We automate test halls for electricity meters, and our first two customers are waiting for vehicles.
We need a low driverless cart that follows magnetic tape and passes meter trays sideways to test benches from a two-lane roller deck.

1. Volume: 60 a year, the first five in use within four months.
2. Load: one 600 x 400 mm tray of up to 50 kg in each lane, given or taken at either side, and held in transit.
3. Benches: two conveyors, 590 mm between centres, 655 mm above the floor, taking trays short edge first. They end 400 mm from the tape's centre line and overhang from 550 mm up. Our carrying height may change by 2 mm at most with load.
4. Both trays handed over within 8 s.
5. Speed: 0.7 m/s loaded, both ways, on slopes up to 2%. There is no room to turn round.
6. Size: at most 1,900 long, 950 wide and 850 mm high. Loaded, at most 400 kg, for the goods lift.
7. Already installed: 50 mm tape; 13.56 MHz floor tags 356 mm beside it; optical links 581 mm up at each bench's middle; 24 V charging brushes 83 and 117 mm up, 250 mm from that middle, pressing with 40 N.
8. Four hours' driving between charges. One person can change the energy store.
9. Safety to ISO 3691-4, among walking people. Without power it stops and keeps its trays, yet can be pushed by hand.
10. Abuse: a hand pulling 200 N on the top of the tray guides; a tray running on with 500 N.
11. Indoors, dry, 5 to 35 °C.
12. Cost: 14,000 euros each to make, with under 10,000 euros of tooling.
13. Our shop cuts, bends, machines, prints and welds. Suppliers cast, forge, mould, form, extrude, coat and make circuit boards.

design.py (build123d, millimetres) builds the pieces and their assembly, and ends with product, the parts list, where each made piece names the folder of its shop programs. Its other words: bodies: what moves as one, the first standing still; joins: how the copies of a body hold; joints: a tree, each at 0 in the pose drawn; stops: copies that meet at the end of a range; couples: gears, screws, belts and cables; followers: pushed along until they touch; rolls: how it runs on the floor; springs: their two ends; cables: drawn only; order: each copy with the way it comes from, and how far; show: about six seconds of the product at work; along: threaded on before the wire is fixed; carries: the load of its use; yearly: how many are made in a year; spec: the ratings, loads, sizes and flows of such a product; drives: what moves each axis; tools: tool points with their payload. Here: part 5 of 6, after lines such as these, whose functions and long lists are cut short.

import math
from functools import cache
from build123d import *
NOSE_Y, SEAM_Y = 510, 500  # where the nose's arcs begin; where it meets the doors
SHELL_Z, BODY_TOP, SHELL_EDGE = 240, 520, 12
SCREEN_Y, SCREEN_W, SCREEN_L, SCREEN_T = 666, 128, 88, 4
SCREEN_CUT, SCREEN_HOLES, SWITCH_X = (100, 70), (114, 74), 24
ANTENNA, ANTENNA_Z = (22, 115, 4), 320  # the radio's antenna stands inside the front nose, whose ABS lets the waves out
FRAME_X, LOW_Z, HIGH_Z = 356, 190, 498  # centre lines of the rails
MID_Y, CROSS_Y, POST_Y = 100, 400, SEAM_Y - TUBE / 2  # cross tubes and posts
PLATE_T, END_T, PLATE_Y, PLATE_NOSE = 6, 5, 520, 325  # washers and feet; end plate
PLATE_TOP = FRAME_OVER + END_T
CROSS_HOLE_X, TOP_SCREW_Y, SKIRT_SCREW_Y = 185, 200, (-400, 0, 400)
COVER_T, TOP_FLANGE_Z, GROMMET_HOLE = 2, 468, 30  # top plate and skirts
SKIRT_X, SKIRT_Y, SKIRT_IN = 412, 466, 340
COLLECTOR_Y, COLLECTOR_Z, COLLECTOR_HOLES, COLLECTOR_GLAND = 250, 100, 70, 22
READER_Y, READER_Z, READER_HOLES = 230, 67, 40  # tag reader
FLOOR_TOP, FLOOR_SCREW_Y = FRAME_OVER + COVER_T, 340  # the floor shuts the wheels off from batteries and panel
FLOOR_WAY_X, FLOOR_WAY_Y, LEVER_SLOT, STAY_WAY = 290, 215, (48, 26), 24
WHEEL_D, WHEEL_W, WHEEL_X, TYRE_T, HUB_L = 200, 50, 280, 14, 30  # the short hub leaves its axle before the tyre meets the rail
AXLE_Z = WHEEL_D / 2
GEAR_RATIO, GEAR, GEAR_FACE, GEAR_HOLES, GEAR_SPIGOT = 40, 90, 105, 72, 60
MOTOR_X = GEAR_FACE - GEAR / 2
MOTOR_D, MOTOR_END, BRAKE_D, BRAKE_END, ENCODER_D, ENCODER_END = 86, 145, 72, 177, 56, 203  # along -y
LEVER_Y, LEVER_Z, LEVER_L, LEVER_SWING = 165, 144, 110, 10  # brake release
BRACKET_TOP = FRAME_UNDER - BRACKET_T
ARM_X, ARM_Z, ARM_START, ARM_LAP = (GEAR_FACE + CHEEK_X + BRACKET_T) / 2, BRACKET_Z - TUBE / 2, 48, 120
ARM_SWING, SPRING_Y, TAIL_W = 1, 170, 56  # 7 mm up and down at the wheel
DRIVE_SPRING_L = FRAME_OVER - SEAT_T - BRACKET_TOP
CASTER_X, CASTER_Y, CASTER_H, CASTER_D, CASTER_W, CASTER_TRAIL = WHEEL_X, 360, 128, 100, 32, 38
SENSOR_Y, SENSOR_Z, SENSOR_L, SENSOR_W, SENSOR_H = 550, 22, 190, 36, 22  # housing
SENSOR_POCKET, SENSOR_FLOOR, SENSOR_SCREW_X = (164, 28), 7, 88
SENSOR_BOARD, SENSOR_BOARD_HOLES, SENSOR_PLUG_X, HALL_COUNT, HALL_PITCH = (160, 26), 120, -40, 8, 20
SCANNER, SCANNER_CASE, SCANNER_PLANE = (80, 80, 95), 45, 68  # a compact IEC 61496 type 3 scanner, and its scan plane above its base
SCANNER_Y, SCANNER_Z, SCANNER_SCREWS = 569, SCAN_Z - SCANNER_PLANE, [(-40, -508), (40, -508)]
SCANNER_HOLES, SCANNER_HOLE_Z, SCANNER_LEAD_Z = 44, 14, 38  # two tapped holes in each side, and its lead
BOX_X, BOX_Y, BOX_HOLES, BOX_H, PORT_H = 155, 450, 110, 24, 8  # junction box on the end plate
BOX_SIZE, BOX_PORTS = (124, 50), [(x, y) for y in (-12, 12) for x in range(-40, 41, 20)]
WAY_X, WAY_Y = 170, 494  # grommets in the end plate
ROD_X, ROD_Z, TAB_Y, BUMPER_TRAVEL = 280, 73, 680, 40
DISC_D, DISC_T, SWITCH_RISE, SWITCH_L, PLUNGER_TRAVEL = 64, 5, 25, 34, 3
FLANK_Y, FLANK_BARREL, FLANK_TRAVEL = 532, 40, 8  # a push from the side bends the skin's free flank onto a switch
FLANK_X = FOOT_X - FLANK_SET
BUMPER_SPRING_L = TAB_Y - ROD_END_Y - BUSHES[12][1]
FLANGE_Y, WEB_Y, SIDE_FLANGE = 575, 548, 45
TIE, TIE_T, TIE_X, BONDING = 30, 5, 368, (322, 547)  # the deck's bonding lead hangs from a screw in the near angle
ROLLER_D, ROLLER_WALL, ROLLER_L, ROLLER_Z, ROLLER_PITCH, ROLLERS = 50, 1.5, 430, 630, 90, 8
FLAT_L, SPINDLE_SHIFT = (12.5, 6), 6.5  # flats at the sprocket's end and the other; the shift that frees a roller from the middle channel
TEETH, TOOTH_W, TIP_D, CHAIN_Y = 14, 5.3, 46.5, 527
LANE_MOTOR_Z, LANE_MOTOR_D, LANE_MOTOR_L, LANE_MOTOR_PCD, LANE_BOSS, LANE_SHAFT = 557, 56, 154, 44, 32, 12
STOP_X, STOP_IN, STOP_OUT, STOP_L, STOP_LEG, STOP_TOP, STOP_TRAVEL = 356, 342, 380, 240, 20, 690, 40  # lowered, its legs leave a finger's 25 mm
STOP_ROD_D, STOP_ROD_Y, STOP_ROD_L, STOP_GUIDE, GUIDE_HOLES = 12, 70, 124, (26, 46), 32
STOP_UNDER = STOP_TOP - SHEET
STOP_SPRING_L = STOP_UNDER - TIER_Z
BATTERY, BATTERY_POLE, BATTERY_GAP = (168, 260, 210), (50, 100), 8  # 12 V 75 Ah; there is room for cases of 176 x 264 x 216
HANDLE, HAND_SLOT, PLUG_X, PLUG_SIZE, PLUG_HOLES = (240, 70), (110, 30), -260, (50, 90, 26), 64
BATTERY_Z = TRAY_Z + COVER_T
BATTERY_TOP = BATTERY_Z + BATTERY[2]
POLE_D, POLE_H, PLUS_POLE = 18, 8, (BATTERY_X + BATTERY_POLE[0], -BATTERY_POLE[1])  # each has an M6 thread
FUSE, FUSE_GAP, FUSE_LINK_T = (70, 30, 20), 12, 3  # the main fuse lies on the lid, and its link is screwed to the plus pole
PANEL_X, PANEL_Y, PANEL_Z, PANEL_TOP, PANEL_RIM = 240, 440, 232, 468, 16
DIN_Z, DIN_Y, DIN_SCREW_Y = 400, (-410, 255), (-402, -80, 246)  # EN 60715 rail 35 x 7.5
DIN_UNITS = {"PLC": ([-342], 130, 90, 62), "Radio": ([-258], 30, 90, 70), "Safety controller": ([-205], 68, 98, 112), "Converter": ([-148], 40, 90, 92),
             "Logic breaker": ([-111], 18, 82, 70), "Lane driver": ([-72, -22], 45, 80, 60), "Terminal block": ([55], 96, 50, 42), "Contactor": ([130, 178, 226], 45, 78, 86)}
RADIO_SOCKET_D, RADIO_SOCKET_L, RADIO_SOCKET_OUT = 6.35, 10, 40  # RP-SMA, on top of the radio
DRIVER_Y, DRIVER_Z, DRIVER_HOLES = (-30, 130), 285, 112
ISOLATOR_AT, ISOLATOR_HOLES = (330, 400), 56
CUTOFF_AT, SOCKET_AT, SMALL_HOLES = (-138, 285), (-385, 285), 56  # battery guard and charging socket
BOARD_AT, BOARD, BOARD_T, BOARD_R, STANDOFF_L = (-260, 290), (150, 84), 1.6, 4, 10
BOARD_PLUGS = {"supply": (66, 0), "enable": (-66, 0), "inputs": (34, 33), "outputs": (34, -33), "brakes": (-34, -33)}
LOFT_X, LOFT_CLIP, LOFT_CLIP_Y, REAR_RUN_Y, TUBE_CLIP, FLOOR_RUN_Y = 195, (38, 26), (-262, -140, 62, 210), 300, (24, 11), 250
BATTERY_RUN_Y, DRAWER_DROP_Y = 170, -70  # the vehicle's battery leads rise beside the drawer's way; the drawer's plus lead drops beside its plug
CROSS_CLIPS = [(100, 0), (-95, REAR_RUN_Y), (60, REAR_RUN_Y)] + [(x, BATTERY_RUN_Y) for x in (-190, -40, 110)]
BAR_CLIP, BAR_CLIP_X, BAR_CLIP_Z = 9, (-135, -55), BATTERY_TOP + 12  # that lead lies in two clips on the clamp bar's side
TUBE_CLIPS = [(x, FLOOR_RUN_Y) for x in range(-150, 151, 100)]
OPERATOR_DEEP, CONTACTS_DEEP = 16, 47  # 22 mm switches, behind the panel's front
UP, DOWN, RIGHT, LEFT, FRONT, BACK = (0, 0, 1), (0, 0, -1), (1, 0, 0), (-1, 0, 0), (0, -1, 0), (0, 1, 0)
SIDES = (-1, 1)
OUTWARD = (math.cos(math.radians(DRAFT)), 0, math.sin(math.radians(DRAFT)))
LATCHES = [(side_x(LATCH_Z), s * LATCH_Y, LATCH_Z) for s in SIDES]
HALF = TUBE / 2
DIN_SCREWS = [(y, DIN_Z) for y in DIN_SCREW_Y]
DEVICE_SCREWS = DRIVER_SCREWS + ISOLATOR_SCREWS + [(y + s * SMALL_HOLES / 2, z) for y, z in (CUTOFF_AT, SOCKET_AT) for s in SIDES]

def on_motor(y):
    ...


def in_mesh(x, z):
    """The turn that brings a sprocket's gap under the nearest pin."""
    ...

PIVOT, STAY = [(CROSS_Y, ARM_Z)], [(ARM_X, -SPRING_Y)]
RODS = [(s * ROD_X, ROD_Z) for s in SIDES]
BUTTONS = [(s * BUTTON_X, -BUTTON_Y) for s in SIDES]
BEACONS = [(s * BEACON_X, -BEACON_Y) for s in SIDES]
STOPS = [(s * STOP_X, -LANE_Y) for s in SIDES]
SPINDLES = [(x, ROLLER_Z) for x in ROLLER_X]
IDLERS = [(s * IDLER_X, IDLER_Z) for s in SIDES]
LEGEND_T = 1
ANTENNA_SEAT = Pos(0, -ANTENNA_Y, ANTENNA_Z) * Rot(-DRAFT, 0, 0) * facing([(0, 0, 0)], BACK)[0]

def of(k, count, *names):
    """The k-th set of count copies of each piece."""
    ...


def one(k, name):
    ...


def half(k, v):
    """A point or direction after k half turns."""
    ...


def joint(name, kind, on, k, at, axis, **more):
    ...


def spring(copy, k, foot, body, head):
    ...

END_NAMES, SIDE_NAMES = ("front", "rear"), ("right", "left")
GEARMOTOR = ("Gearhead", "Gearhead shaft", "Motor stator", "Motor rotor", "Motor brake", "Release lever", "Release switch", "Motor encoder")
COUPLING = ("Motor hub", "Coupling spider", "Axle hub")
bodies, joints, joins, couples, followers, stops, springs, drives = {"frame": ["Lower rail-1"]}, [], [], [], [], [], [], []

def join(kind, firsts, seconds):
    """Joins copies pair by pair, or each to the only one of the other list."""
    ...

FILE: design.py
for k, (end, side) in enumerate(zip(END_NAMES, SIDE_NAMES)):
    # MIG-welded chassis, swing arms and deck frame
    low_tubes, high_tube = of(k, 3, "Cross tube")[:2], of(k, 3, "Cross tube")[2:]
    for rail in (0, 1):
        join("weld", low_tubes + [one(k, "End plate")], [one(rail, "Lower rail")])
        join("weld", high_tube + [of(k, 2, "Corner post")[rail == k]], [one(rail, "Upper rail")])
        join("weld", [of(k, 2, "Jack foot")[rail == k]], [one(rail, "Lower rail")])
        join("weld", of(k, 1, "End channel", "Motor bearer", "Axle bar"), [one(rail, "Side channel")])
    join("weld", low_tubes[1:] + of(k, 2, "Corner post", "Bumper hanger", "Bumper rest"), [one(k, "End plate")])
    join("weld", of(k, 2, "Caster base", "Bumper rest") + of(1 - k, 1, "Pivot fork"), low_tubes[1:])
    join("weld", of(k, 1, "Spring seat"), low_tubes[:1])
    join("weld", of(k, 1, "Motor cheek", "Bearing cheek", "Arm tube"), [one(k, "Bracket top")])
    join("weld", of(k, 1, "Pivot sleeve"), of(k, 1, "Arm tube"))
    join("weld", of(k, 2, "Chain end cover"), [one(1 - k, "Side channel"), one(k, "Side channel")])
    join("crimp", of(k, 3, "Skirt rivet nut"), of(k, 1, "Lower rail"))
    join("snap", of(k, 2, "Plate grommet"), of(k, 1, "End plate"))

    # Traction
    arm, wheel, rotor, lever = f"{side} swing arm", f"{side} wheel", f"{side} rotor", f"{side} brake release"
    bodies[arm] = (of(k, 1, "Bracket top", "Motor cheek", "Bearing cheek", "Arm tube", "Pivot sleeve", "Drive buffer", "Stay screw", "Stay nut", "Gearhead", "Motor stator", "Motor brake",
                      "Release switch", "Motor encoder", "Bearing housing", "Bearing spacer", "Bore circlip")
                   + of(k, 2, "Pivot bush", "Axle bearing outer ring") + of(k, 4, "Gearhead screw", "Housing screw"))
    bodies[wheel] = (of(k, 1, "Drive axle", "Inner spacer", "Shaft circlip", "Coupling key", "Wheel key", "Wheel centre", "Wheel tyre", "Wheel washer", "Wheel screw", "Gearhead shaft", *COUPLING)
                     + of(k, 2, "Axle bearing inner ring"))
    bodies[rotor], bodies[lever] = of(k, 1, "Motor rotor"), of(k, 1, "Release lever")
    joints += [joint(arm, "hinge", "frame", k, (ARM_X, CROSS_Y, ARM_Z), LEFT, range=[-ARM_SWING, ARM_SWING]),  # the wheel drops where the floor falls away
               joint(wheel, "hinge", arm, 0, half(k, (WHEEL_X, 0, AXLE_Z)), RIGHT), joint(rotor, "hinge", arm, k, on_motor(MOTOR_END)[0], FRONT),
               joint(lever, "hinge", arm, k, (MOTOR_X, -LEVER_Y, LEVER_Z), RIGHT, range=[0, LEVER_SWING], holds_by=of(k, 1, "Release lever", "Motor brake"))]
    stops += [{"joint": arm, "at": s * ARM_SWING, "between": of(k, 1, name, "Spring seat")} for s, name in ((-1, "Stay screw"), (1, "Drive buffer"))]
    springs.append(spring(one(k, "Drive spring"), k, (*STAY[0], BRACKET_TOP + DRIVE_SPRING_L), arm, (*STAY[0], BRACKET_TOP)))
    couples.append({"follows": rotor, "drive": wheel, "ratio": -GEAR_RATIO if k else GEAR_RATIO, "between": of(k, 1, "Motor rotor", "Gearhead shaft"), "unit": True})
    # 0.64 N m through 40:1 at 80%; 350 kg on a 2% slope at 0.3 m/s2 ask 12 N m. At the motor's full 3000 rpm it runs 0.79 m/s.
    # The brakes, 32 N m each, stop it from there in 0.27 m with 0.13 s of delay, inside the scanner's long field.
    # It docks at 0.12 m/s under a safe limit of 0.15, from which it stops in 26 mm of the bumper's 40.
    drives.append({"joint": wheel, "by": of(k, 1, "Motor stator", "Motor rotor"), "rated": 20, "peak": 30, "speed": 450, "brake": True})
    join("clamp", of(k, 1, "Motor hub", "Axle hub"), of(k, 1, "Gearhead shaft", "Drive axle"))
    join("press", of(k, 2, "Axle bearing inner ring"), of(k, 1, "Drive axle"))  # k6; the outer rings slide into H7 between the lip and the circlip
    join("snap", of(k, 1, "Shaft circlip", "Bore circlip"), of(k, 1, "Drive axle", "Bearing housing"))
    join("press", of(k, 2, "Pivot bush"), of(k, 1, "Pivot sleeve"))
    join("press", of(k, 1, "Drive buffer"), of(k, 1, "Stay screw"))

    # Casters and tape sensor
    for i, s in enumerate(SIDES):
        swivel, caster = (f"{end} {SIDE_NAMES[i == k]} caster {name}" for name in ("swivel", "wheel"))
        x, y, _ = half(k, (s * CASTER_X, -CASTER_Y, 0))
        bodies[swivel], bodies[caster] = of(2 * k + i, 1, "Caster fork"), of(2 * k + i, 1, "Caster wheel")
        joints += [joint(swivel, "hinge", "frame", 0, (x, y, CASTER_H), UP), joint(caster, "hinge", swivel, 0, (x, y + CASTER_TRAIL, CASTER_D / 2), RIGHT)]
    join("snap", of(k, 1, "Sensor grommet"), of(k, 1, "Sensor bracket"))

    # Bumper
    bumper = f"{end} bumper"
    bodies[bumper] = of(k, 1, "Bumper skin", "Bumper carrier") + of(k, 2, "Bumper rod", "Carrier screw", "Switch disc", "Disc screw") + of(k, 4, "Rod washer")
    joints.append(joint(bumper, "slide", "frame", k, (0, -TAB_Y, ROD_Z), BACK, range=[0, BUMPER_TRAVEL]))
    stops += [{"joint": bumper, "at": at, "between": of(2 * k, 1, "Switch disc", name)} for at, name in ((0, "Bumper bush"), (BUMPER_TRAVEL, "Bumper hanger"))]
    springs += [spring(copy, k, (x, BUMPER_SPRING_L - TAB_Y, z), bumper, (x, -TAB_Y, z)) for copy, (x, z) in zip(of(k, 2, "Bumper spring"), RODS)]
    join("glue", of(k, 1, "Bumper skin"), of(k, 1, "Bumper carrier"))  # polyurethane adhesive
    for i, (x, z) in enumerate(RODS):
        name = f"{end} bumper switch {i + 1}"
        bodies[name] = of(2 * k + i, 1, "Switch plunger")
        joints.append(joint(name, "slide", "frame", k, (x, -PLATE_Y, z + SWITCH_RISE), BACK, range=[0, PLUNGER_TRAVEL]))
        followers.append({"joint": name, "between": of(2 * k + i, 1, "Switch plunger", "Switch disc"), "toward": 1})
    for i, s in enumerate(SIDES):
        name = f"{end} flank switch {i + 1}"
        bodies[name] = of(2 * k + i, 1, "Flank plunger")
        joints.append(joint(name, "slide", "frame", k, (s * FLANK_X, -FLANK_Y, ROD_Z + SWITCH_RISE), (-s, 0, 0), range=[0, FLANK_TRAVEL]))
        followers.append({"joint": name, "between": bodies[name] + of(k, 1, "Bumper skin"), "toward": -1})

    # Nose and door
    join("glue", of(k, 1, "Bulkhead", "Lip plate", "Bulkhead"), of(k, 1, "Nose shell", "Nose shell", "Lip plate"))  # gap-filling methacrylate adhesive
    join("press", of(k, 4, "Bulkhead insert"), of(k, 1, "Bulkhead"))  # knurled inserts, melted in
    join("press", of(k, 4, "Lip insert"), of(k, 1, "Lip plate"))
    join("press", of(k, 2, "Door stud"), ["Skirt-1" if k else "Collector skirt-1"])  # clinch studs, nuts and standoffs: the sheet flows into an undercut
    join("clamp", of(k, 2, "Door latch"), of(k, 1, "Side door"))  # its sprung cam draws the door onto the top plate and is turned by a coin; drawn shut
    join("snap", of(k, 2, "Door pull"), of(k, 1, "Side door"))
    for i, (x, y) in enumerate(BUTTONS):
        name = f"{end} stop button {i + 1}"
        bodies[name] = of(2 * k + i, 1, "Stop button head")
        joints.append(joint(name, "slide", "frame", k, (x, y, BODY_TOP), DOWN, range=[0, 5], holds_by=of(2 * k + i, 1, "Stop button head", "Stop button body")))

    # Lane
    lane, chain, driver = f"{end} lane", one(k, "Lane chain"), one(k, "Drive sprocket")
    bodies[lane] = of(k, 1, "Lane motor shaft", "Drive sprocket", "Sprocket set screw")
    joints.append(joint(lane, "hinge", "frame", k, (0, -CHAIN_Y, LANE_MOTOR_Z), BACK))
    drives.append({"joint": lane, "by": of(k, 1, "Lane motor", "Lane motor shaft"), "rated": 6, "peak": 12, "speed": 450})
    for i, (x, z) in enumerate(SPINDLES):
        name, n = f"{end} roller {i + 1}", ROLLERS * k + i
        bodies[name] = of(n, 1, "Roller tube", "Sprocket head", "End cup") + of(n, 2, "Roller bearing outer ring")
        joints.append(joint(name, "hinge", "frame", k, (x, -CHAIN_Y, z), BACK))
        couples.append({"follows": name, "drive": lane, "between": [one(n, "Sprocket head"), driver], "belt": chain})
        join("press", of(n, 1, "Sprocket head", "End cup"), of(n, 1, "Roller tube"))
        join("press", of(n, 2, "Roller bearing outer ring"), of(n, 1, "Sprocket head", "End cup"))  # the still axle is a slip fit, caught between the inner rings
    for i, (x, z) in enumerate(IDLERS):
        name = f"{end} idler {i + 1}"
        bodies[name] = of(2 * k + i, 1, "Idler sprocket")
        joints.append(joint(name, "hinge", "frame", k, (x, -CHAIN_Y, z), BACK))
        couples.append({"follows": name, "drive": lane, "between": [bodies[name][0], driver], "belt": chain, "crossed": True})
    join("snap", of(k, 2, "Lead grommet"), of(k, 1, "End channel"))
    join("snap", of(k, 2, "Bearer grommet"), of(k, 1, "Motor bearer"))
    join("press", of(k, 2, "Lead conduit"), of(k, 2, "Lead grommet", "Bearer grommet"))
    join("press", of(k, 4, "End clinch nut"), of(k, 1, "End channel"))
    join("press", of(1 - k, 2, "Side clinch nut"), of(k, 1, "Side channel"))

    # Load stops
    for i, (x, y) in enumerate(STOPS):
        n = 2 * k + i
        name = f"{end} {SIDE_NAMES[i == k]} load stop"
        bodies[name] = of(n, 1, "Load stop", "Actuator rod", "Actuator rod screw") + of(n, 2, "Stop rod", "Stop top screw")
        joints.append(joint(name, "slide", "frame", k, (x, y, STOP_TOP), DOWN, range=[0, STOP_TRAVEL]))
        drives.append({"joint": name, "by": of(n, 1, "Stop actuator", "Actuator rod"), "rated": 50, "peak": 70, "speed": 40})
        stops += [{"joint": name, "at": at, "between": of(n, 1, "Actuator rod", "Stop actuator")} for at in (0, STOP_TRAVEL)]
        springs += [spring(copy, k, (x, y + s * STOP_ROD_Y, STOP_UNDER - STOP_SPRING_L), name, (x, y + s * STOP_ROD_Y, STOP_UNDER)) for copy, s in zip(of(n, 2, "Stop spring"), SIDES)]

for name, kind, x, travel, copies_of in (("key switch", "hinge", -SWITCH_X, 90, ("Key switch key", "Key switch body")),
                                         ("reset button", "slide", SWITCH_X, 2, ("Reset button cap", "Reset button body"))):
    # The key clicks into its places; the button is not held in, but returns on a spring of its own
    bodies[name] = of(0, 1, copies_of[0])
    joints.append(joint(name, kind, "frame", 0, (x, SCREEN_Y, BODY_TOP), DOWN, range=[0, travel], holds_by=of(0, 1, *copies_of)))
DIN_COPIES = [copy for name, (ys, *_) in DIN_UNITS.items() for copy in of(0, len(ys), name)]
join("clamp", DIN_COPIES, ["DIN rail-1"])  # each has a sprung clip and comes off to the front; drawn rigid and slid on from the end
join("press", of(0, len(DEVICE_SCREWS + DIN_SCREWS), "Panel clinch nut"), ["Control panel-1"])
join("crimp", of(0, 2, "Reader rivet nut"), ["Lower rail-2"])
join("crimp", of(0, 6, "Tray rivet nut"), 2 * ["Cross tube-1", "Cross tube-4"] + 2 * ["Lower rail-2"])
join("crimp", of(0, 6, "Floor rivet nut"), 2 * ["Lower rail-2"] + 4 * ["Lower rail-1"])
join("crimp", of(0, 4, "Top rivet nut"), ["Upper rail-2", "Upper rail-2", "Upper rail-1", "Upper rail-1"])
join("crimp", of(1, 4, "Top rivet nut"), ["Cross tube-3", "Cross tube-6"])
join("crimp", of(0, 4, "Mount rivet nut"), ["Corner post-2", "Corner post-2", "Corner post-3", "Corner post-3"])
join("glue", of(0, 4, "Tube clip"), ["Bay floor-1"])
join("glue", of(0, 2, "Lever sign"), ["Bay floor-1"])
join("snap", of(0, 3, "Floor grommet"), ["Bay floor-1"])
join("glue", of(0, len(LOFT_CLIP_Y) + len(CROSS_CLIPS), "Loom clip"), ["Top plate-1"])
join("glue", of(0, 2, "Bar clip"), ["Battery clamp-1"])
join("glue", ["Antenna-1"], ["Nose shell-1"])
join("press", of(0, 6, "Board standoff"), ["Control panel-1"])
join("press", of(0, 2, "Tray clinch nut", "Plug clinch nut"), ["Battery tray-1"])
join("glue", of(0, 3, "Battery pad") + of(0, 2, "Tray liner"), ["Battery tray-1"])
join("press", of(0, 4, "Middle clinch nut"), ["Middle channel-1"])
join("snap", of(0, 4, "Middle grommet"), ["Middle channel-1"])
join("snap", ["Deck grommet-1"], ["Top plate-1"])


# ---------------------------------------------------------------- order of assembly
# Nuts have nylon inserts, but for the flank switches' lock nuts. Screws in metal threads, the set screws and the bumper switches go in with medium threadlocker.
# Once a bumper hangs, its rests and flank switches are set from below by gauges; each scanner is set against the floor before its nose goes on.
def put(names, way=None, travel=60, k=0):
    return {"put": names, "from": half(k, way), "travel": travel} if way else {"put": names}


def along(names, k, *moves):
    return {"put": names, "path": [half(k, move) for move in moves]}


def group(name, steps):
    return {"group": name, "steps": steps}


def chassis_steps():
    weldment = [put(["Lower rail-1"]), put(["Cross tube-1", "Cross tube-2", "Cross tube-4", "Cross tube-5"], LEFT), put(["Lower rail-2"], LEFT),
                put(of(0, 4, "Caster base", "Jack foot") + of(0, 2, "Pivot fork"), DOWN), put(of(0, 2, "End plate", "Spring seat"), UP), put(of(0, 4, "Bumper hanger", "Bumper rest"), DOWN),
                put(of(0, 4, "Corner post"), UP), put(of(0, 2, "Upper rail"), UP), put(["Cross tube-3", "Cross tube-6"], UP)]
    floor = [put(["Bay floor-1"]), put(of(0, 3, "Floor grommet") + of(0, 4, "Tube clip") + of(0, 2, "Lever sign") + of(2, 2, "Panel mount"), UP, 30), put(of(0, 2, "Mount nut"), DOWN, 30)]
    return weldment + [put(of(0, 6, "Skirt rivet nut"), DOWN), put(of(0, 2, "Reader rivet nut"), RIGHT), put(of(0, 6, "Tray rivet nut", "Floor rivet nut"), UP),
                       put(of(0, 4, "Plate grommet") + of(0, 8, "Top rivet nut"), UP), *(put(of(k, 2, "Mount rivet nut"), BACK, 30, k) for k in (0, 1)),
                       group("floor", floor), along(["@floor"], 0, (0, 0, 25), (-780, 0, 0)), put(of(0, 6, "Floor screw"), UP, 30),
                       along(of(0, 2, "Battery runner"), 0, (0, 0, 40), (-620, 0, 0)), put(of(0, 4, "Runner sleeve"), UP, 30), put(of(0, 2, "Runner screw", "Tray stop screw"), UP, 340)]


def drive_steps(k):
    """The bearings are pressed on the axle by their inner rings, and then slide into the housing. The arm is built on the bench and hung from below."""
    bearing = [of(2 * k + i, 1, "Axle bearing outer ring", "Axle bearing inner ring") for i in (0, 1)]
    axle = [put(of(k, 1, "Drive axle")), put(bearing[1], LEFT, 100, k), put(of(k, 1, "Inner spacer", "Bearing spacer"), LEFT, 90, k), put(bearing[0], LEFT, 60, k),
            put(of(k, 1, "Shaft circlip"), LEFT, 50, k), put(of(k, 1, "Coupling key"), UP, 60)]
    spindle = [put(of(k, 1, "Bearing housing")), put([f"@axle {k + 1}"], RIGHT, 110, k), put(of(k, 1, "Bore circlip"), RIGHT, 60, k)]
    drive = [put(of(k, 1, "Bracket top")), put(of(k, 1, "Motor cheek", "Bearing cheek", "Arm tube"), DOWN), put(of(k, 1, "Pivot sleeve"), RIGHT, 80, k),
             put(of(2 * k, 1, "Pivot bush"), LEFT, 30, k), put(of(2 * k + 1, 1, "Pivot bush"), RIGHT, 30, k), put(of(k, 1, "Pivot pin"), RIGHT, 90, k),
             put(of(k, 1, *GEARMOTOR), LEFT, 60, k), put(of(k, 4, "Gearhead screw"), RIGHT, 30, k), put(of(k, 1, *COUPLING), RIGHT, 100, k), put([f"@spindle {k + 1}"], RIGHT, 60, k),
             put(of(k, 4, "Housing screw"), RIGHT, 60, k), put(of(k, 1, "Wheel key"), UP, 20), put(of(k, 1, "Wheel centre", "Wheel tyre"), RIGHT, 70, k),
             put(of(k, 1, "Wheel washer"), RIGHT, 40, k), put(of(k, 1, "Wheel screw"), RIGHT, 40, k), put(of(k, 1, "Drive buffer", "Drive spring"), UP)]
    return [group(f"axle {k + 1}", axle), group(f"spindle {k + 1}", spindle), group(f"drive {k + 1}", drive), put([f"@drive {k + 1}"], DOWN, 280),
            put(of(k, 1, "Pivot screw"), LEFT, 110, k), put(of(k, 1, "Pivot nut"), RIGHT, 20, k), put(of(k, 1, "Stay screw"), UP, 100), put(of(k, 1, "Stay nut"), DOWN)]


def end_steps(k):
    sensor = [put(of(k, 1, "Sensor housing")), put(of(k, 1, "Tape sensor board"), UP, 30), put(of(k, 2, "Sensor board screw"), UP, 30),
              put(of(k, 1, "Sensor bracket"), UP, 30), put(of(k, 4, "Sensor lid screw"), UP, 30), put(of(k, 1, "Sensor grommet"), UP, 20)]
    scanner = [put(of(k, 1, "Scanner bracket")), put(of(k, 1, "Scanner"), FRONT, 90, k), *(put(of(2 * k + i, 2, "Scanner screw"), (s, 0, 0), 30, k) for i, s in enumerate(SIDES))]
    bumper = [put(of(k, 1, "Bumper carrier")), put(of(2 * k + 1, 2, "Rod washer"), FRONT, 20, k), put(of(k, 2, "Carrier screw"), FRONT, 30, k),
              put(of(2 * k, 2, "Rod washer"), BACK, 30, k), put(of(k, 2, "Bumper rod"), BACK, 30, k), put(of(k, 1, "Bumper skin"), UP, 140), put(of(k, 2, "Bumper spring"), BACK, 200, k)]
    sides = [put(of(2 * k + i, 1, *names), (s * out, 0, 0), 60, k) for i, s in enumerate(SIDES) for out, *names in (
        (-1, "Flank switch", "Flank plunger"), (1, "Flank nut"), (1, "Rest sleeve"), (1, "Rest screw"), (-1, "Rest washer"), (-1, "Rest nut"))]
    return [*sides, put(of(k, 2, "Bumper bush"), BACK, 130, k), put(of(k, 4, "Bumper bush screw"), BACK, 80, k),
            *(put(of(2 * k + i, 1, "Bumper switch", "Switch plunger"), FRONT, 40, k) for i in (0, 1)),
            group(f"sensor {k + 1}", sensor), put([f"@sensor {k + 1}"], DOWN, 220), put(of(k, 2, "Sensor bracket screw"), DOWN, 200),
            group(f"scanner {k + 1}", scanner), put([f"@scanner {k + 1}"], FRONT, 60, k), put(of(k, 2, "Scanner bracket screw"), UP, 30),
            put(of(k, 1, "Junction box"), UP, 40), put(of(k, 2, "Junction box screw"), UP, 50),
            group(f"bumper {k + 1}", bumper), put([f"@bumper {k + 1}"], FRONT, 200, k),
            put(of(k, 2, "Switch disc"), DOWN, 90), put(of(k, 2, "Disc screw"), BACK, 80, k),
            *(put(of(2 * k + i, 1, "Caster plate", "Caster fork", "Caster wheel"), DOWN, 140) for i in (0, 1)),
            put(of(k, 8, "Caster screw"), DOWN, 140), along(of(k, 8, "Caster nut"), k, (0, 0, 14), (0, 160, 0), (0, 0, -160))]


def power_steps():
    panel = [put(["Control panel-1"]), put(of(0, 6, "Board standoff") + of(0, len(DEVICE_SCREWS + DIN_SCREWS), "Panel clinch nut"), LEFT, 40),
             put(["DIN rail-1"], RIGHT), put(of(0, 3, "DIN rail screw"), RIGHT, 30),
             *(along([copy], 0, (0, DIN_Y[1] + 7 + w / 2 - y, 0), (150, 0, 0)) for copy, (y, w) in zip(DIN_COPIES, ((y, w) for ys, w, *_ in DIN_UNITS.values() for y in ys))),
             put(of(0, 2, "Traction driver") + ["Isolator-1", "Battery guard-1", "Charging socket-1", "Output board-1"], RIGHT, 150),
             put(of(0, len(DEVICE_SCREWS), "Device screw") + of(0, 6, "Output board screw"), RIGHT, 150)]
    return [*(put(of(k, 2, "Panel mount"), BACK, 30, k) for k in (0, 1)), group("panel", panel), put(["@panel"], RIGHT, 200),
            *(put(of(k, 2, "Panel screw"), BACK, 20, k) for k in (0, 1)), put(of(2, 2, "Panel screw"), UP, 20)]


def battery_steps():
    """The batteries are clamped and wired on the bench. Their tray slides in from a trolley through the left door, and is changed the same way."""
    tray = [put(["Battery tray-1"]), put(of(0, 2, "Tray clinch nut", "Plug clinch nut"), DOWN, 20), put(["Battery plug-1"], UP), put(of(0, 2, "Plug screw"), UP),
            put(of(0, 3, "Battery pad") + of(0, 2, "Tray liner"), UP), put(of(0, 2, "Battery"), UP), put(of(0, 2, "Tie rod"), UP, 250), put(["Battery clamp-1"], UP),
            put(of(0, 2, "Bar clip"), FRONT, 20), put(of(0, 2, "Clamp nut") + ["Main fuse-1"], UP), put(["Pole screw-1"], UP, 30)]
    return [group("batteries", tray), put(["@batteries"], LEFT, 640), along(of(0, 2, "Tray screw"), 0, (0, 0, 100), (-100, 0, 0))]


def cover_steps():
    reader = [put(["Reader bracket-1"]), put(["Tag reader-1"], DOWN), put(of(0, 2, "Reader screw"), UP, 30)]
    right = [put(["Collector skirt-1"]), put(of(0, 2, "Door stud"), DOWN, 30), put(["Collector block-1", *of(0, 2, "Collector pad")], RIGHT, 40),
             put(of(0, 2, "Collector screw"), LEFT, 30)]
    left = [put(["Skirt-1"]), put(of(1, 2, "Door stud"), DOWN, 30)]
    top = [put(["Top plate-1"]), put(of(0, len(LOFT_CLIP_Y) + len(CROSS_CLIPS), "Loom clip"), DOWN), put(["Deck grommet-1"], UP, 30)]
    return [group("reader", reader), put(["@reader"], DOWN, 220), along(of(0, 2, "Reader bracket screw"), 0, (40, 0, 0), (0, 0, -200)),
            group("right skirt", right), put(["@right skirt"], RIGHT, 120), group("left skirt", left), put(["@left skirt"], LEFT, 120),
            put(of(0, 6, "Skirt screw"), DOWN, 160), group("top", top), put(["@top"], UP, 80), put(of(0, 8, "Top plate screw"), UP, 30)]


def roller_steps(k, n):
    bearing = [of(2 * n + i, 1, "Roller bearing outer ring", "Roller bearing inner ring") for i in (0, 1)]
    return group(f"roller {n + 1}", [put(of(n, 1, "Roller tube")), put(of(n, 1, "Sprocket head"), FRONT, 40, k), put(of(n, 1, "End cup"), BACK, 40, k),
                                     put(bearing[0], FRONT, 30, k), put(of(n, 1, "Roller axle"), BACK, 500, k), put(bearing[1], BACK, 40, k)])


def lane_groups(k):
    guard = [put(of(k, 1, "Tie angle")), put(of(k, 2, "Guard cheek"), FRONT, 30, k), put(of(k, 4, "Cheek screw"), BACK, 50, k), put(of(k, 1, "Guard front"), FRONT, 50, k),
             put(of(2 * k, 2, "Guard screw"), LEFT, 40, k), put(of(2 * k + 1, 2, "Guard screw"), RIGHT, 40, k),
             put(of(k, 1, "Idler cover"), UP), put(of(k, 2, "Idler cover screw"), UP)]
    side = [put(of(k, 1, "Roller channel")), put(of(k, 1, "Axle keeper"), BACK, 60, k), put(of(k, 3, "Slotted plate"), FRONT, 50, k), put(of(2 * k, 6, "Plate screw"), FRONT, 50, k),
            put(of(k, 1, "Lead sleeve"), FRONT, 50, k), put(of(k, 1, "Sounder case", "Sounder horn"), FRONT, 50, k), put(of(2 * k, 2, "Sounder screw"), FRONT, 50, k),
            put(of(k, 1, "Chain guard"), BACK, 50, k), put(of(k, 2, "Chain guard screw"), UP, 30)]
    return [group(f"guard {k + 1}", guard), group(f"lane side {k + 1}", side), *(roller_steps(k, ROLLERS * k + i) for i in range(ROLLERS))]


def lane_drive_steps(k):
    turn = math.radians(in_mesh(0, LANE_MOTOR_Z))
    return [put(of(k, 1, "Lane motor", "Lane motor shaft"), BACK, 50, k), put(of(k, 4, "Lane motor screw"), FRONT, 15, k),
            along(of(k, 1, "Drive sprocket"), k, (0, -1, 0), (0, -60, 0)), put(of(k, 1, "Sprocket set screw"), (math.cos(turn), 0, math.sin(turn)), 20, k),
            *(put(of(2 * k + i, 1, "Idler hub", "Idler sprocket"), UP, 80) for i in (0, 1)), put(of(k, 2, "Idler screw"), FRONT, 80, k), put(of(k, 2, "Idler nut"), BACK, 30, k)]


def lane_steps(k):
    return [put([f"@guard {k + 1}"], FRONT, 60, k), put(of(k, 2, "Tie clip"), FRONT, 40, k), put(of(k, 6, "Tie screw"), UP, 20), put(of(k, 4, "End clinch nut"), DOWN, 10),
            put(of(k, 2, "Lead grommet"), FRONT, 40, k), put(of(k, 2, "Bearer grommet"), BACK, 40, k), put(of(k, 2, "Lead conduit"), FRONT, 80, k),
            put(of(k, 1, "Finger guard"), UP, 80), put(of(k, 3, "Finger guard screw"), UP, 80),
            put(of(k, 2, "Chain shoe"), UP, 80), put(of(k, 2, "Shoe sleeve"), BACK, 40, k), put(of(k, 2, "Shoe screw"), BACK, 40, k),
            *(along([f"@roller {ROLLERS * k + i + 1}"], k, (0, -SPINDLE_SHIFT, 0), (0, 0, 90)) for i in range(ROLLERS)),
            {"put": of(k, 1, "Lane chain"), "in_place": "threaded"}, put([f"@lane side {k + 1}"], FRONT, 80, k), put(of(k, 4, "Channel screw"), UP, 80),
            put(of(2 * k + 1, 6, "Plate screw") + of(2 * k + 1, 2, "Sounder screw"), FRONT, 50, k),
            put(of(k, 2, "Rail block"), UP), put(of(k, 2, "Rail bracket"), UP), put(of(k, 4, "Block screw"), UP, 110), put(of(k, 2, "Photocell"), UP),
            put(of(2 * k, 2, "Photocell screw"), LEFT, 60, k), put(of(2 * k + 1, 2, "Photocell screw"), RIGHT, 60, k), put(of(k, 1, "Guide rail", "Inner rail"), UP, 130),
            put(of(2 * k, 2, "Rail screw"), BACK, 30, k), put(of(2 * k + 1, 2, "Rail screw"), FRONT, 30, k),
            put(of(2 * k, 2, "Rail nut"), FRONT, 30, k), put(of(2 * k + 1, 2, "Rail nut"), BACK, 30, k),
            put(of(k, 1, "Optical link"), RIGHT, 30, k), put(of(k, 2, "Link screw"), RIGHT, 40, k)]


def deck_steps():
    middle = [put(["Middle channel-1"]), put(of(0, 4, "Middle clinch nut"), DOWN, 20), put(of(1, 2, "Junction box") + of(0, 4, "Middle grommet"), UP), put(of(0, 4, "Deck box screw"), UP, 50),
              put(of(0, 4, "Deck box nut"), DOWN, 50), put(of(0, 2, "Middle bracket"), UP), put(of(0, 4, "Middle bracket screw"), UP, 120)]
    deck = [put(["Side channel-1"]), put(of(0, 2, "Motor bearer"), LEFT, 80), put(["Side channel-2"], LEFT, 80),
            *(put(of(k, 1, "End channel"), FRONT, 40, k) for k in (0, 1)), put(of(0, 4, "Chain end cover") + of(0, 2, "Axle bar"), UP),
            *(along(of(1 - k, 2, "Side clinch nut"), k, (0, 0, -10), (-60, 0, 0)) for k in (0, 1)),
            put(of(0, 4, "Deck post"), DOWN), put(of(0, 4, "Post screw"), UP, 80), *lane_drive_steps(0), *lane_drive_steps(1),
            *(put(of(n, 2, "Stop guide"), LEFT if n % 2 else RIGHT, 60, n // 2) for n in range(4)), put(of(0, 16, "Guide screw"), UP, 80), put(of(0, 16, "Guide nut"), DOWN, 40),
            *(put(of(n, 1, "Stop actuator", "Actuator rod"), UP, 110) for n in range(4)), put(of(0, 8, "Actuator screw"), UP, 100),
            put(of(0, 8, "Stop rod"), UP, 100), put(of(0, 8, "Stop spring"), UP, 100),
            put(of(0, 4, "Load stop"), UP, 60), put(of(0, 8, "Stop top screw") + of(0, 4, "Actuator rod screw"), UP, 30),
            put(["@middle"], UP, 100), put(of(0, 4, "Middle channel screw"), UP, 100), *lane_steps(0), *lane_steps(1), put(["Bonding screw-1"], FRONT, 30)]
    return [group("middle", middle), *lane_groups(0), *lane_groups(1), group("deck", deck), put(["@deck"], UP, 60),
            *(along(of(1 - k, 2, "Deck screw"), k, (0, 0, -80), (100, 0, 0)) for k in (0, 1))]


def nose_steps(k):
    controls = [put(["Switch plate-1"], UP), put(["Key switch body-1", "Key switch key-1"], UP, 70), put(["Reset button body-1", "Reset button cap-1"], UP, 70),
                put(of(0, 2, "Switch nut"), DOWN), put(["Key switch contacts-1", "Reset button contacts-1"], DOWN, 30),
                put(of(0, 4, "Switch plate screw"), UP, 30)] if k else [put(["Touch screen-1"], UP), put(of(0, 4, "Screen screw"), UP, 30), put(["Antenna-1"], BACK, 250)]
    nose = [put(of(k, 1, "Nose shell")), put(of(k, 2, "Stop button legend"), UP, 20),
            *(put(of(2 * k + i, 1, *names), UP, 70) for i in (0, 1) for names in (("Stop button body", "Stop button head"), ("Beacon base", "Beacon lens"))),
            put(of(k, 4, "Panel nut"), DOWN), put(of(k, 2, "Stop button contacts"), DOWN, 30), *controls, put(of(k, 4, "Screen nut"), DOWN),
            put(of(k, 1, "Bulkhead"), BACK, 30, k), put(of(k, 4, "Bulkhead insert"), BACK, 20, k), put(of(k, 1, "Lip plate"), DOWN, 30), put(of(k, 4, "Lip insert"), DOWN, 20),
            put(of(k, 1, "Scanner band"), DOWN, 30), put(of(k, 4, "Band screw"), DOWN, 90)]
    return [group(f"nose {k + 1}", nose), put([f"@nose {k + 1}"], FRONT, 380, k), put(of(k, 4, "Nose screw"), BACK, 60, k)]


def door_steps(k):
    turn = [{**put([copy], OUTWARD, 30, k), "turn": {"at": half(k, at), "axis": half(k, OUTWARD), "angle": 90}} for copy, at in zip(of(k, 2, "Door latch"), LATCHES)]
    door = [put(of(k, 1, "Side door")), put(of(k, 2, "Door pull"), OUTWARD, 40, k)]
    return [group(f"door {k + 1}", door), along([f"@door {k + 1}"], k, (0, 0, 9), (60, 0, 0)), *turn]


order = [*chassis_steps(), *drive_steps(0), *drive_steps(1), *end_steps(0), *end_steps(1), *power_steps(), *cover_steps(), *deck_steps(),
         *nose_steps(0), *nose_steps(1), *battery_steps(), *door_steps(0), *door_steps(1)]


# ---------------------------------------------------------------- cables
# Battery rail    2 x 12 V AGM, 24 V, 16 mm2: plus pole, 60 A fuse on that pole, drawer plug, isolator. Its minus is not tied to the chassis.
# Charging        20 A from the collector, through the third contactor, the isolator and the fuse. The PLC closes that contactor
#                 only when docked, so the pads are dead on the way. A flat vehicle is charged by the socket, which lies between fuse and isolator.
# Drive rail      24 V 60 A behind two contactors in series; the terminal block fuses two traction drivers (30 A peak, two 6 mm2 wires each)
#                 and two lane drivers (10 A, 2 x 1.5 mm2). The safety controller drops both contactors, and reads their mirror contacts.
# Logic rail      24 V 6 A from the converter, behind a 10 A breaker and the battery guard: PLC, radio, safety controller, output board, sensors.
#                 The key switches the guard, and so the whole vehicle; the guard also cuts off at 22 V.
# Safe rail       24 V 2 A, from the logic rail through the safety controller's relay contacts to the output board. It feeds both brakes (0.5 A each)
#                 and the four load stop actuators (0.25 A each), so a stop sets the brakes and lets the springs cage the lanes.
# Wheel motors    traction drivers, by motor cables (3 x 2.5 mm2) and encoder cables (encoder and Hall sensors); the PLC commands them on CAN.
#                 Each encoder's second output has a lead of its own to the safety controller's speed monitor.
# Lane motors     lane drivers, through the deck grommet.
# Stop buttons, bumper and flank switches (in series), reset: two channels to the safety controller, by each end's junction box and stop trunk.
# Brake release switches: to the safety controller, which cannot be reset while a lever is latched.
# Scanners        a lead each to the safety controller: supply, two OSSDs, the warning output and the inputs that choose the field.
#                 The controller chooses by the two wheels' speed and direction: the leading end has 0.5 m of field before the bumper up to 0.79 m/s
#                 and 0.25 m up to 0.4; in a turn, both ends watch the side to which they swing; a trailing end's field is off.
#                 Docking: the PLC asks for it at a station's tag, and the field shrinks to the bumper's edge only while both wheels keep under 0.15 m/s.
#                 The warning field, 1.5 m, is passed on to the PLC, which slows down and halts by the motors. After a stop by a field
#                 the vehicle sounds and goes on by itself once the field has been clear for 2 s; a button, a bumper or overspeed needs the reset.
# Tape sensors and screen (RS-485), optical links, the load stops' end switches: PLC inputs, by junction boxes and signal trunks.
# Radio           Ethernet to the PLC. The bay is all metal, so its antenna is in the front nose; the coaxial lead is tied to the scanner's, and is unplugged at the radio.
# Load stop actuators, beacons, sounders: output board, by way of the PLC's terminals and the same trunks. Tag reader: PLC. There is no fan.
# Every lead ends in a keyed plug, a terminal or a lug under a rubber boot; these are not drawn
RED_LEAD, BLACK_LEAD, GREY_LEAD, MOTOR_LEAD, STOP_LEAD = "#c02820 rubber", "black rubber", "#9aa0a6 rubber", "#e07818 rubber", "#d8c030 rubber"
HEAVY, TRUNK, POWER, SIGNAL, THIN = 8, 7, 6, 4, 3  # diameters
LOFT_Z, LOOM_X, LOOM_Z = 495, 315, 340  # runs under the top plate, in front of the panel and between its rows
NOSE_RUN_Z, FLOOR_RUN_Z, DECK_RUN_Z, BOX_RUN_Z = 350, 140, 545, 730  # runs over the end plates, under the chassis, under the rollers and between the lanes
cables = []


def cable(d, colour, *corners, k=0, start="frame"):
    """A cable in straight runs, bent to five diameters at each corner or as widely as the runs allow; it begins on the body start."""
    points = [Vector(half(k, tuple(c))) for c in corners]
    runs = [b - a for a, b in zip(points, points[1:])]
    cuts = [0, *(5 * d * math.tan(math.radians(a.get_angle(b)) / 2) for a, b in zip(runs, runs[1:])), 0]
    room = [run.length / max(run.length, a + b) for run, a, b in zip(runs, cuts, cuts[1:])]
    cuts = [0, *(cut * min(a, b) for cut, a, b in zip(cuts[1:], room, room[1:])), 0]
    way = []
    for p, run, a, b in zip(points, runs, cuts, cuts[1:]):
        straight = (a, run.length - b) if run.length - a - b > 1 else (a if a < 1 else run.length - b,)
        way += [[[round(v, 1) for v in p + run.normalized() * s], [round(v, 3) for v in run.normalized()]] for s in straight]
    cables.append({"d": d, "finish": colour, "through": [["frame" if i else start, *point] for i, point in enumerate(way)]})


def at_z(p, z):
    return (p[0], p[1], z)


def at_x(p, x):
    return (x, p[1], p[2])


def terminal(name, n=0, along=0, out=20, side=1):
    """Where a wire enters a device on the rail, from above or below."""
    ys, _, high, _ = DIN_UNITS[name]
    return (PANEL_X + out, ys[n] + along, DIN_Z + side * high / 2)


def over(a, b, z=LOFT_Z):
    return a, at_z(a, z), at_z(b, z), b


def in_loom(start, end, lane, row):
    """Up to the top plate, across through its clips, along the loom in one of its lanes and rows, and down to a terminal."""
    x, z = LOFT_X + HEAVY * lane, LOFT_Z + HEAVY * row
    return at_z(start, z), (x, start[1], z), (x, end[1], z), at_z(end, z), end


def to_front(a, b, z=LOOM_Z, x=LOOM_X):
    """From under a device on the rail to the face of one in the lower row."""
    return a, at_z(a, z), (x, (a[1] + b[1]) / 2, z), at_x(b, x), b

def on_block(along):
    (y,), _, _, deep = DIN_UNITS["Terminal block"]
    return (PANEL_X + deep, y + along, DIN_Z)


def on_driver(k, along, up):
    return (PANEL_X + 36, DRIVER_Y[k] + along, DRIVER_Z + up)


def on_board(plug, along=0):
    y, z = BOARD_PLUGS[plug]
    return (PANEL_X - COVER_T + STANDOFF_L + BOARD_T, BOARD_AT[0] + y + along, BOARD_AT[1] + z)


def wire_panel():
    clipped = [(x, -HALF - 2 - BAR_CLIP / 2, BAR_CLIP_Z) for x in (BAR_CLIP_X[1] + 35, BAR_CLIP_X[0] - 25)]
    lugs = {(i, j): (i * (PLUS_POLE[0] - j * POLE_D / 2), j * BATTERY_POLE[1], BATTERY_TOP + 5) for i in SIDES for j in SIDES}
    plugs = {(i, j): (PLUG_X + i * 10, j * PLUG_SIZE[1] / 2, BATTERY_Z + PLUG_SIZE[2] / 2) for i in SIDES for j in SIDES}
    fuse = (PLUS_POLE[0] - FUSE_GAP - FUSE[0], PLUS_POLE[1], BAR_CLIP_Z)
    isolator = [(PANEL_X + 25, ISOLATOR_AT[0] + s * 29, ISOLATOR_AT[1]) for s in SIDES]
    left, right = ISOLATOR_AT[0] - 60, ISOLATOR_AT[0] + 80
    cable(HEAVY, BLACK_LEAD, lugs[-1, 1], (0, BATTERY_POLE[1] - 20, lugs[1, 1][2]), lugs[1, 1])
    for i, colour, *lead in ((-1, BLACK_LEAD, lugs[-1, -1]), (1, RED_LEAD, fuse, at_x(fuse, fuse[0] - 20), *clipped, (PLUG_X + 55, DRAWER_DROP_Y, BAR_CLIP_Z))):
        plug = plugs[i, -1]
        drop = at_x(lead[-1], plug[0])
        cable(HEAVY, colour, *lead, drop, at_z(drop, plug[2]), plug)
    inlet, minus = (isolator[1][0], right, DIN_Z), terminal("Terminal block", along=42, out=10)
    for i, colour, *end in ((-1, BLACK_LEAD, minus), (1, RED_LEAD, inlet, isolator[1])):  # over the tray's lip, up beside the drawer's way, and across in three clips
        plug = plugs[i, 1]
        rise = (plug[0], BATTERY_RUN_Y + i * 10, LOFT_Z)
        cable(HEAVY, colour, plug, (plug[0], plug[1] + 25, plug[2]), at_z(rise, DRIVER_Z + 15), rise, at_x(rise, LOFT_X - 50), at_z(end[0], PANEL_TOP + 12), *end)
    for s, colour, end in ((-1, RED_LEAD, (PANEL_X + 14, ISOLATOR_AT[0] + 20, ISOLATOR_AT[1] - 21)), (1, BLACK_LEAD, terminal("Terminal block", along=-5, out=24, side=-1))):
        cable(POWER, colour, *over((end[0], SOCKET_AT[0] + s * 10, SOCKET_AT[1] - 25), end, PANEL_Z + 3))
    cable(HEAVY, RED_LEAD, isolator[0], *over((isolator[0][0], left, DIN_Z), terminal("Contactor", 1, out=40), LOFT_Z - 15))
    cable(HEAVY, RED_LEAD, *over(terminal("Contactor", 1, 12, 58, -1), terminal("Contactor", 0, -12, 58, -1), LOOM_Z - 16))
    cable(HEAVY, RED_LEAD, *over(terminal("Contactor", 0, 12), terminal("Terminal block", along=12), LOFT_Z - 15))
    cable(HEAVY, RED_LEAD, *over(terminal("Contactor", 1, -14), terminal("Logic breaker"), LOFT_Z + 10))
    for s, start in ((1, terminal("Logic breaker", out=24, side=-1)), (-1, terminal("Converter", along=-2, out=24, side=-1))):
        cable(POWER, RED_LEAD, start, (start[0], CUTOFF_AT[0] + s * 12, CUTOFF_AT[1] + 25))
    common = terminal("Converter", along=-12, out=12, side=-1)
    cable(SIGNAL, BLACK_LEAD, common, (common[0], CUTOFF_AT[0] - 18, CUTOFF_AT[1] + 25))
    key, remote = (-SWITCH_X, SCREEN_Y, BODY_TOP + COVER_T - CONTACTS_DEEP), (PANEL_X + 32, CUTOFF_AT[0] + 18, CUTOFF_AT[1])
    rise = (key[0], REAR_RUN_Y, DIN_Z)
    cable(SIGNAL, GREY_LEAD, key, at_z(key, DIN_Z), rise, *in_loom(rise, at_x(remote, LOOM_X + 7), 1, 1), remote)
    cable(HEAVY, RED_LEAD, *over(terminal("Contactor", 1, 8, 58), terminal("Contactor", 2, 16, 58), LOFT_Z - 15))
    cable(SIGNAL, GREY_LEAD, terminal("PLC", along=4, out=34), *in_loom(terminal("PLC", along=4, out=34), terminal("Contactor", 2, 18, 20), 2, 0))
    plus, minus = ((SKIRT_X - 24, COLLECTOR_Y + s * 5, COLLECTOR_Z) for s in SIDES[::-1])
    charge = terminal("Contactor", 2, 12, 58, -1)
    for s, colour, lead, *end in ((1, RED_LEAD, plus, at_z(charge, DRIVER_Z + 20), charge), (-1, BLACK_LEAD, minus, at_x(on_block(40), FRAME_X), on_block(40))):
        way = (FLOOR_WAY_X, FLOOR_WAY_Y + s * 5, FLOOR_RUN_Z)
        cable(HEAVY, colour, lead, at_x(lead, SKIRT_IN), way, at_z(way, PANEL_Z + 20), *end)
    for k in (0, 1):
        for colour, along, at in ((RED_LEAD, 12, 25), (BLACK_LEAD, 26, 45)):
            start, end = on_block(SIDES[k] * along), on_driver(k, at, 24)
            cable(POWER, colour, start, at_x(start, FRAME_X), at_x(end, FRAME_X), end)
        cable(POWER, RED_LEAD, *over(terminal("Terminal block", along=-42 + 12 * k), terminal("Lane driver", k, 4), LOFT_Z - 12 - 12 * k))
        cable(SIGNAL, STOP_LEAD, *over(terminal("Safety controller", along=12 - 8 * k, out=52), terminal("Contactor", k, -12, 52), LOFT_Z - 10 + 6 * k))
        cable(SIGNAL, GREY_LEAD, *to_front(terminal("PLC", along=56 - 8 * k, out=38, side=-1), on_driver(k, -25, 24), LOOM_Z - 6 * k))
        cable(SIGNAL, GREY_LEAD, *over(terminal("PLC", along=40 - 8 * k, out=38, side=-1), terminal("Lane driver", k, -12, 38, -1), LOOM_Z - 8 - 6 * k))
    for i, name in enumerate(("Safety controller", "Radio", "PLC")):
        cable(SIGNAL, RED_LEAD, *over(terminal("Converter", along=6 * i - 6, out=10), terminal(name, out=10), PANEL_TOP + 6 * i + 4))
    for i, name in enumerate(("Radio", "Safety controller")):
        cable(SIGNAL, GREY_LEAD, *over(terminal("PLC", along=56 - 8 * i), terminal(name), PANEL_TOP + 6 * i + 4))
    antenna = tuple((ANTENNA_SEAT * Pos(0, 0, ANTENNA[2] / 2)).position)
    socket = tuple(Vector(terminal("Radio", out=RADIO_SOCKET_OUT)) + (0, 0, RADIO_SOCKET_L))
    way, rise = (WAY_X + 8, -POST_Y, NOSE_RUN_Z - 60), (WAY_X + 25, 60 - CROSS_Y, NOSE_RUN_Z - 60)
    cable(THIN, BLACK_LEAD, antenna, at_z(antenna, way[2]), way, *over(rise, socket, LOFT_Z - 6))
    cable(SIGNAL, BLACK_LEAD, *over(terminal("Converter", along=12, out=10), terminal("Terminal block", out=10), PANEL_TOP + 4))
    cable(SIGNAL, RED_LEAD, *to_front(terminal("Converter", out=40, side=-1), on_board("supply"), LOOM_Z - 10))
    cable(SIGNAL, STOP_LEAD, *to_front(terminal("Safety controller", out=48, side=-1), on_board("enable"), LOOM_Z - 10))
    for along, plug in ((-14, "inputs"), (-46, "outputs")):
        cable(SIGNAL, GREY_LEAD, *to_front(terminal("PLC", along=along, out=38, side=-1), on_board(plug), LOOM_Z - 10))
    reader = (40 - FRAME_X, FLOOR_WAY_Y + 1, READER_Z - 15)
    rise = at_x(reader, -FLOOR_WAY_X)
    cable(SIGNAL, GREY_LEAD, reader, rise, at_z(rise, LOOM_Z), *in_loom((rise[0], REAR_RUN_Y + 13), terminal("PLC", along=24, out=34), 2, 2))
    stud, low = (BONDING[0], -FLANGE_Y - 2, BONDING[1]), BODY_TOP + 3
    cable(THIN, "white rubber", stud, (stud[0] + 6, stud[1] - 12, stud[2]), (stud[0] + 6, stud[1] - 12, low), (stud[0], -SEAM_Y, low), (CROSS_HOLE_X + 4, -POST_Y, low - 1))


def wire_drive(k):
    """Motor, brake, encoder and release leads hang in a loop from the arm and rise through the floor; those of the left drive cross it in clips."""
    leads = ((HEAVY, MOTOR_LEAD, (MOTOR_X + MOTOR_D / 2 + 10, 8 - MOTOR_END, AXLE_Z), (0, 6), (-7.5, 0), on_driver(k, -5, -24)),
             (SIGNAL, BLACK_LEAD, (MOTOR_X + BRAKE_D / 2, -LEVER_Y, AXLE_Z), (-7, -2), (-1, 0), on_board("brakes", SIDES[k] * 3.5)),
             (SIGNAL, GREY_LEAD, (MOTOR_X + ENCODER_D / 2, -BRAKE_END - 13, AXLE_Z), (7, -2), (3.5, 0), on_driver(k, -35, -24)),
             (SIGNAL, STOP_LEAD, (MOTOR_X + 21, -LEVER_Y, LEVER_Z), (0, -7), (8, -2.5), terminal("Safety controller", along=-16 + 8 * k, out=60, side=-1)),
             (SIGNAL, STOP_LEAD, (MOTOR_X + ENCODER_D / 2, -BRAKE_END - 19, AXLE_Z), (0, -1.5), (8, 2.5), terminal("Safety controller", along=16 + 8 * k, out=88, side=-1)))
    for i, (d, colour, lead, (x, y), (lane, row), end) in enumerate(leads):
        way = (FLOOR_WAY_X + x, y - FLOOR_WAY_Y, AXLE_Z - 20)
        under = [half(k, p) for p in (lead, at_x(lead, lead[0] + 20 + d), (ARM_X + 20, lead[1], way[2] - 5 * i), way, at_z(way, DRIVER_Z - 20))]
        run, out = (FLOOR_RUN_Y + lane, FLOOR_TOP + 2 + TUBE_CLIP[1] / 2 + row), LOOM_X + 10 * i
        across = [(TUBE_CLIPS[0][0] - 50, *run), (out, *run)] if k else []
        cable(d, colour, *under, *across, at_z(end, DRIVER_Z) if end[2] > LOOM_Z else at_x(end, out), end, start=f"{SIDE_NAMES[k]} swing arm")


def wire_end(k):
    ports = [(BOX_X + x, y - BOX_Y, PLATE_TOP + BOX_H + PORT_H) for x, y in BOX_PORTS]
    controls = [(STOP_LEAD, x, y, BODY_TOP + LEGEND_T - CONTACTS_DEEP) for x, y in BUTTONS] + [(BLACK_LEAD, x, y, BODY_TOP - 24) for x, y in BEACONS]
    controls.append((GREY_LEAD, -SWITCH_X, -SCREEN_Y, BODY_TOP + COVER_T - CONTACTS_DEEP) if k else (GREY_LEAD, 0, -SCREEN_Y, BODY_TOP - 32))
    for i, (colour, *lead) in enumerate(controls):
        cable(SIGNAL, colour, *over(lead, ports[(0, 4, 1, 3, 2)[i]], NOSE_RUN_Z + 10 * i), k=k)

    def through_way(x, port, z):
        return over((x, -WAY_Y, FLOOR_RUN_Z), ports[port], z)

    for s, port in zip(SIDES, (5, 9)):
        switch = (s * ROD_X, -PLATE_Y - SWITCH_L, ROD_Z + SWITCH_RISE)
        turn = switch[1] - 30
        cable(SIGNAL, STOP_LEAD, switch, (switch[0], turn, switch[2]), (s * (WAY_X + 5), turn, ROD_Z - 15), *through_way(s * (WAY_X + 5), port, NOSE_RUN_Z - 10), k=k)
        cable(SIGNAL, STOP_LEAD, (s * (FLANK_X - SWITCH_L), -FLANK_Y, switch[2]), (s * (ROD_X + 7), -FLANK_Y - 8, switch[2]), k=k)
    scanner, end = (SCANNER[0] / 2, -SCANNER_Y, SCANNER_Z + SCANNER_LEAD_Z), terminal("Safety controller", along=-26 + 9 * k, out=80)
    way = (WAY_X - 5, -WAY_Y, scanner[2])
    rise = half(k, (WAY_X + 20, 13 - REAR_RUN_Y if k else 60 - CROSS_Y, NOSE_RUN_Z - 60))
    cable(POWER, STOP_LEAD, *(half(k, p) for p in (scanner, at_x(scanner, way[0]), way, at_z(way, rise[2]))), rise, *(in_loom(rise, end, 0, 1) if k else over(rise, end, LOFT_Z + HEAVY)[1:]))
    sensor = (SENSOR_PLUG_X, -SENSOR_Y, SENSOR_Z + SENSOR_FLOOR + BOARD_T)
    cable(SIGNAL, GREY_LEAD, sensor, at_z(sensor, AXLE_Z - 15), (5 - WAY_X, -SENSOR_Y, AXLE_Z - 15), *through_way(5 - WAY_X, 6, NOSE_RUN_Z - 20), k=k)
    for s, colour, end in ((-1, GREY_LEAD, terminal("PLC", along=-52 + 12 * k, out=34)), (1, STOP_LEAD, terminal("Safety controller", along=-16 + 9 * k, out=36))):
        trunk = (BOX_X + s * 15, BOX_SIZE[1] / 2 - BOX_Y, PLATE_TOP + BOX_H / 2)
        rise = half(k, (trunk[0], s * 4 - REAR_RUN_Y if k else 60 - CROSS_Y, trunk[2]))
        cable(TRUNK, colour, half(k, trunk), *((rise, *in_loom(rise, end, s / 2, 2)) if k else over(rise, end)))
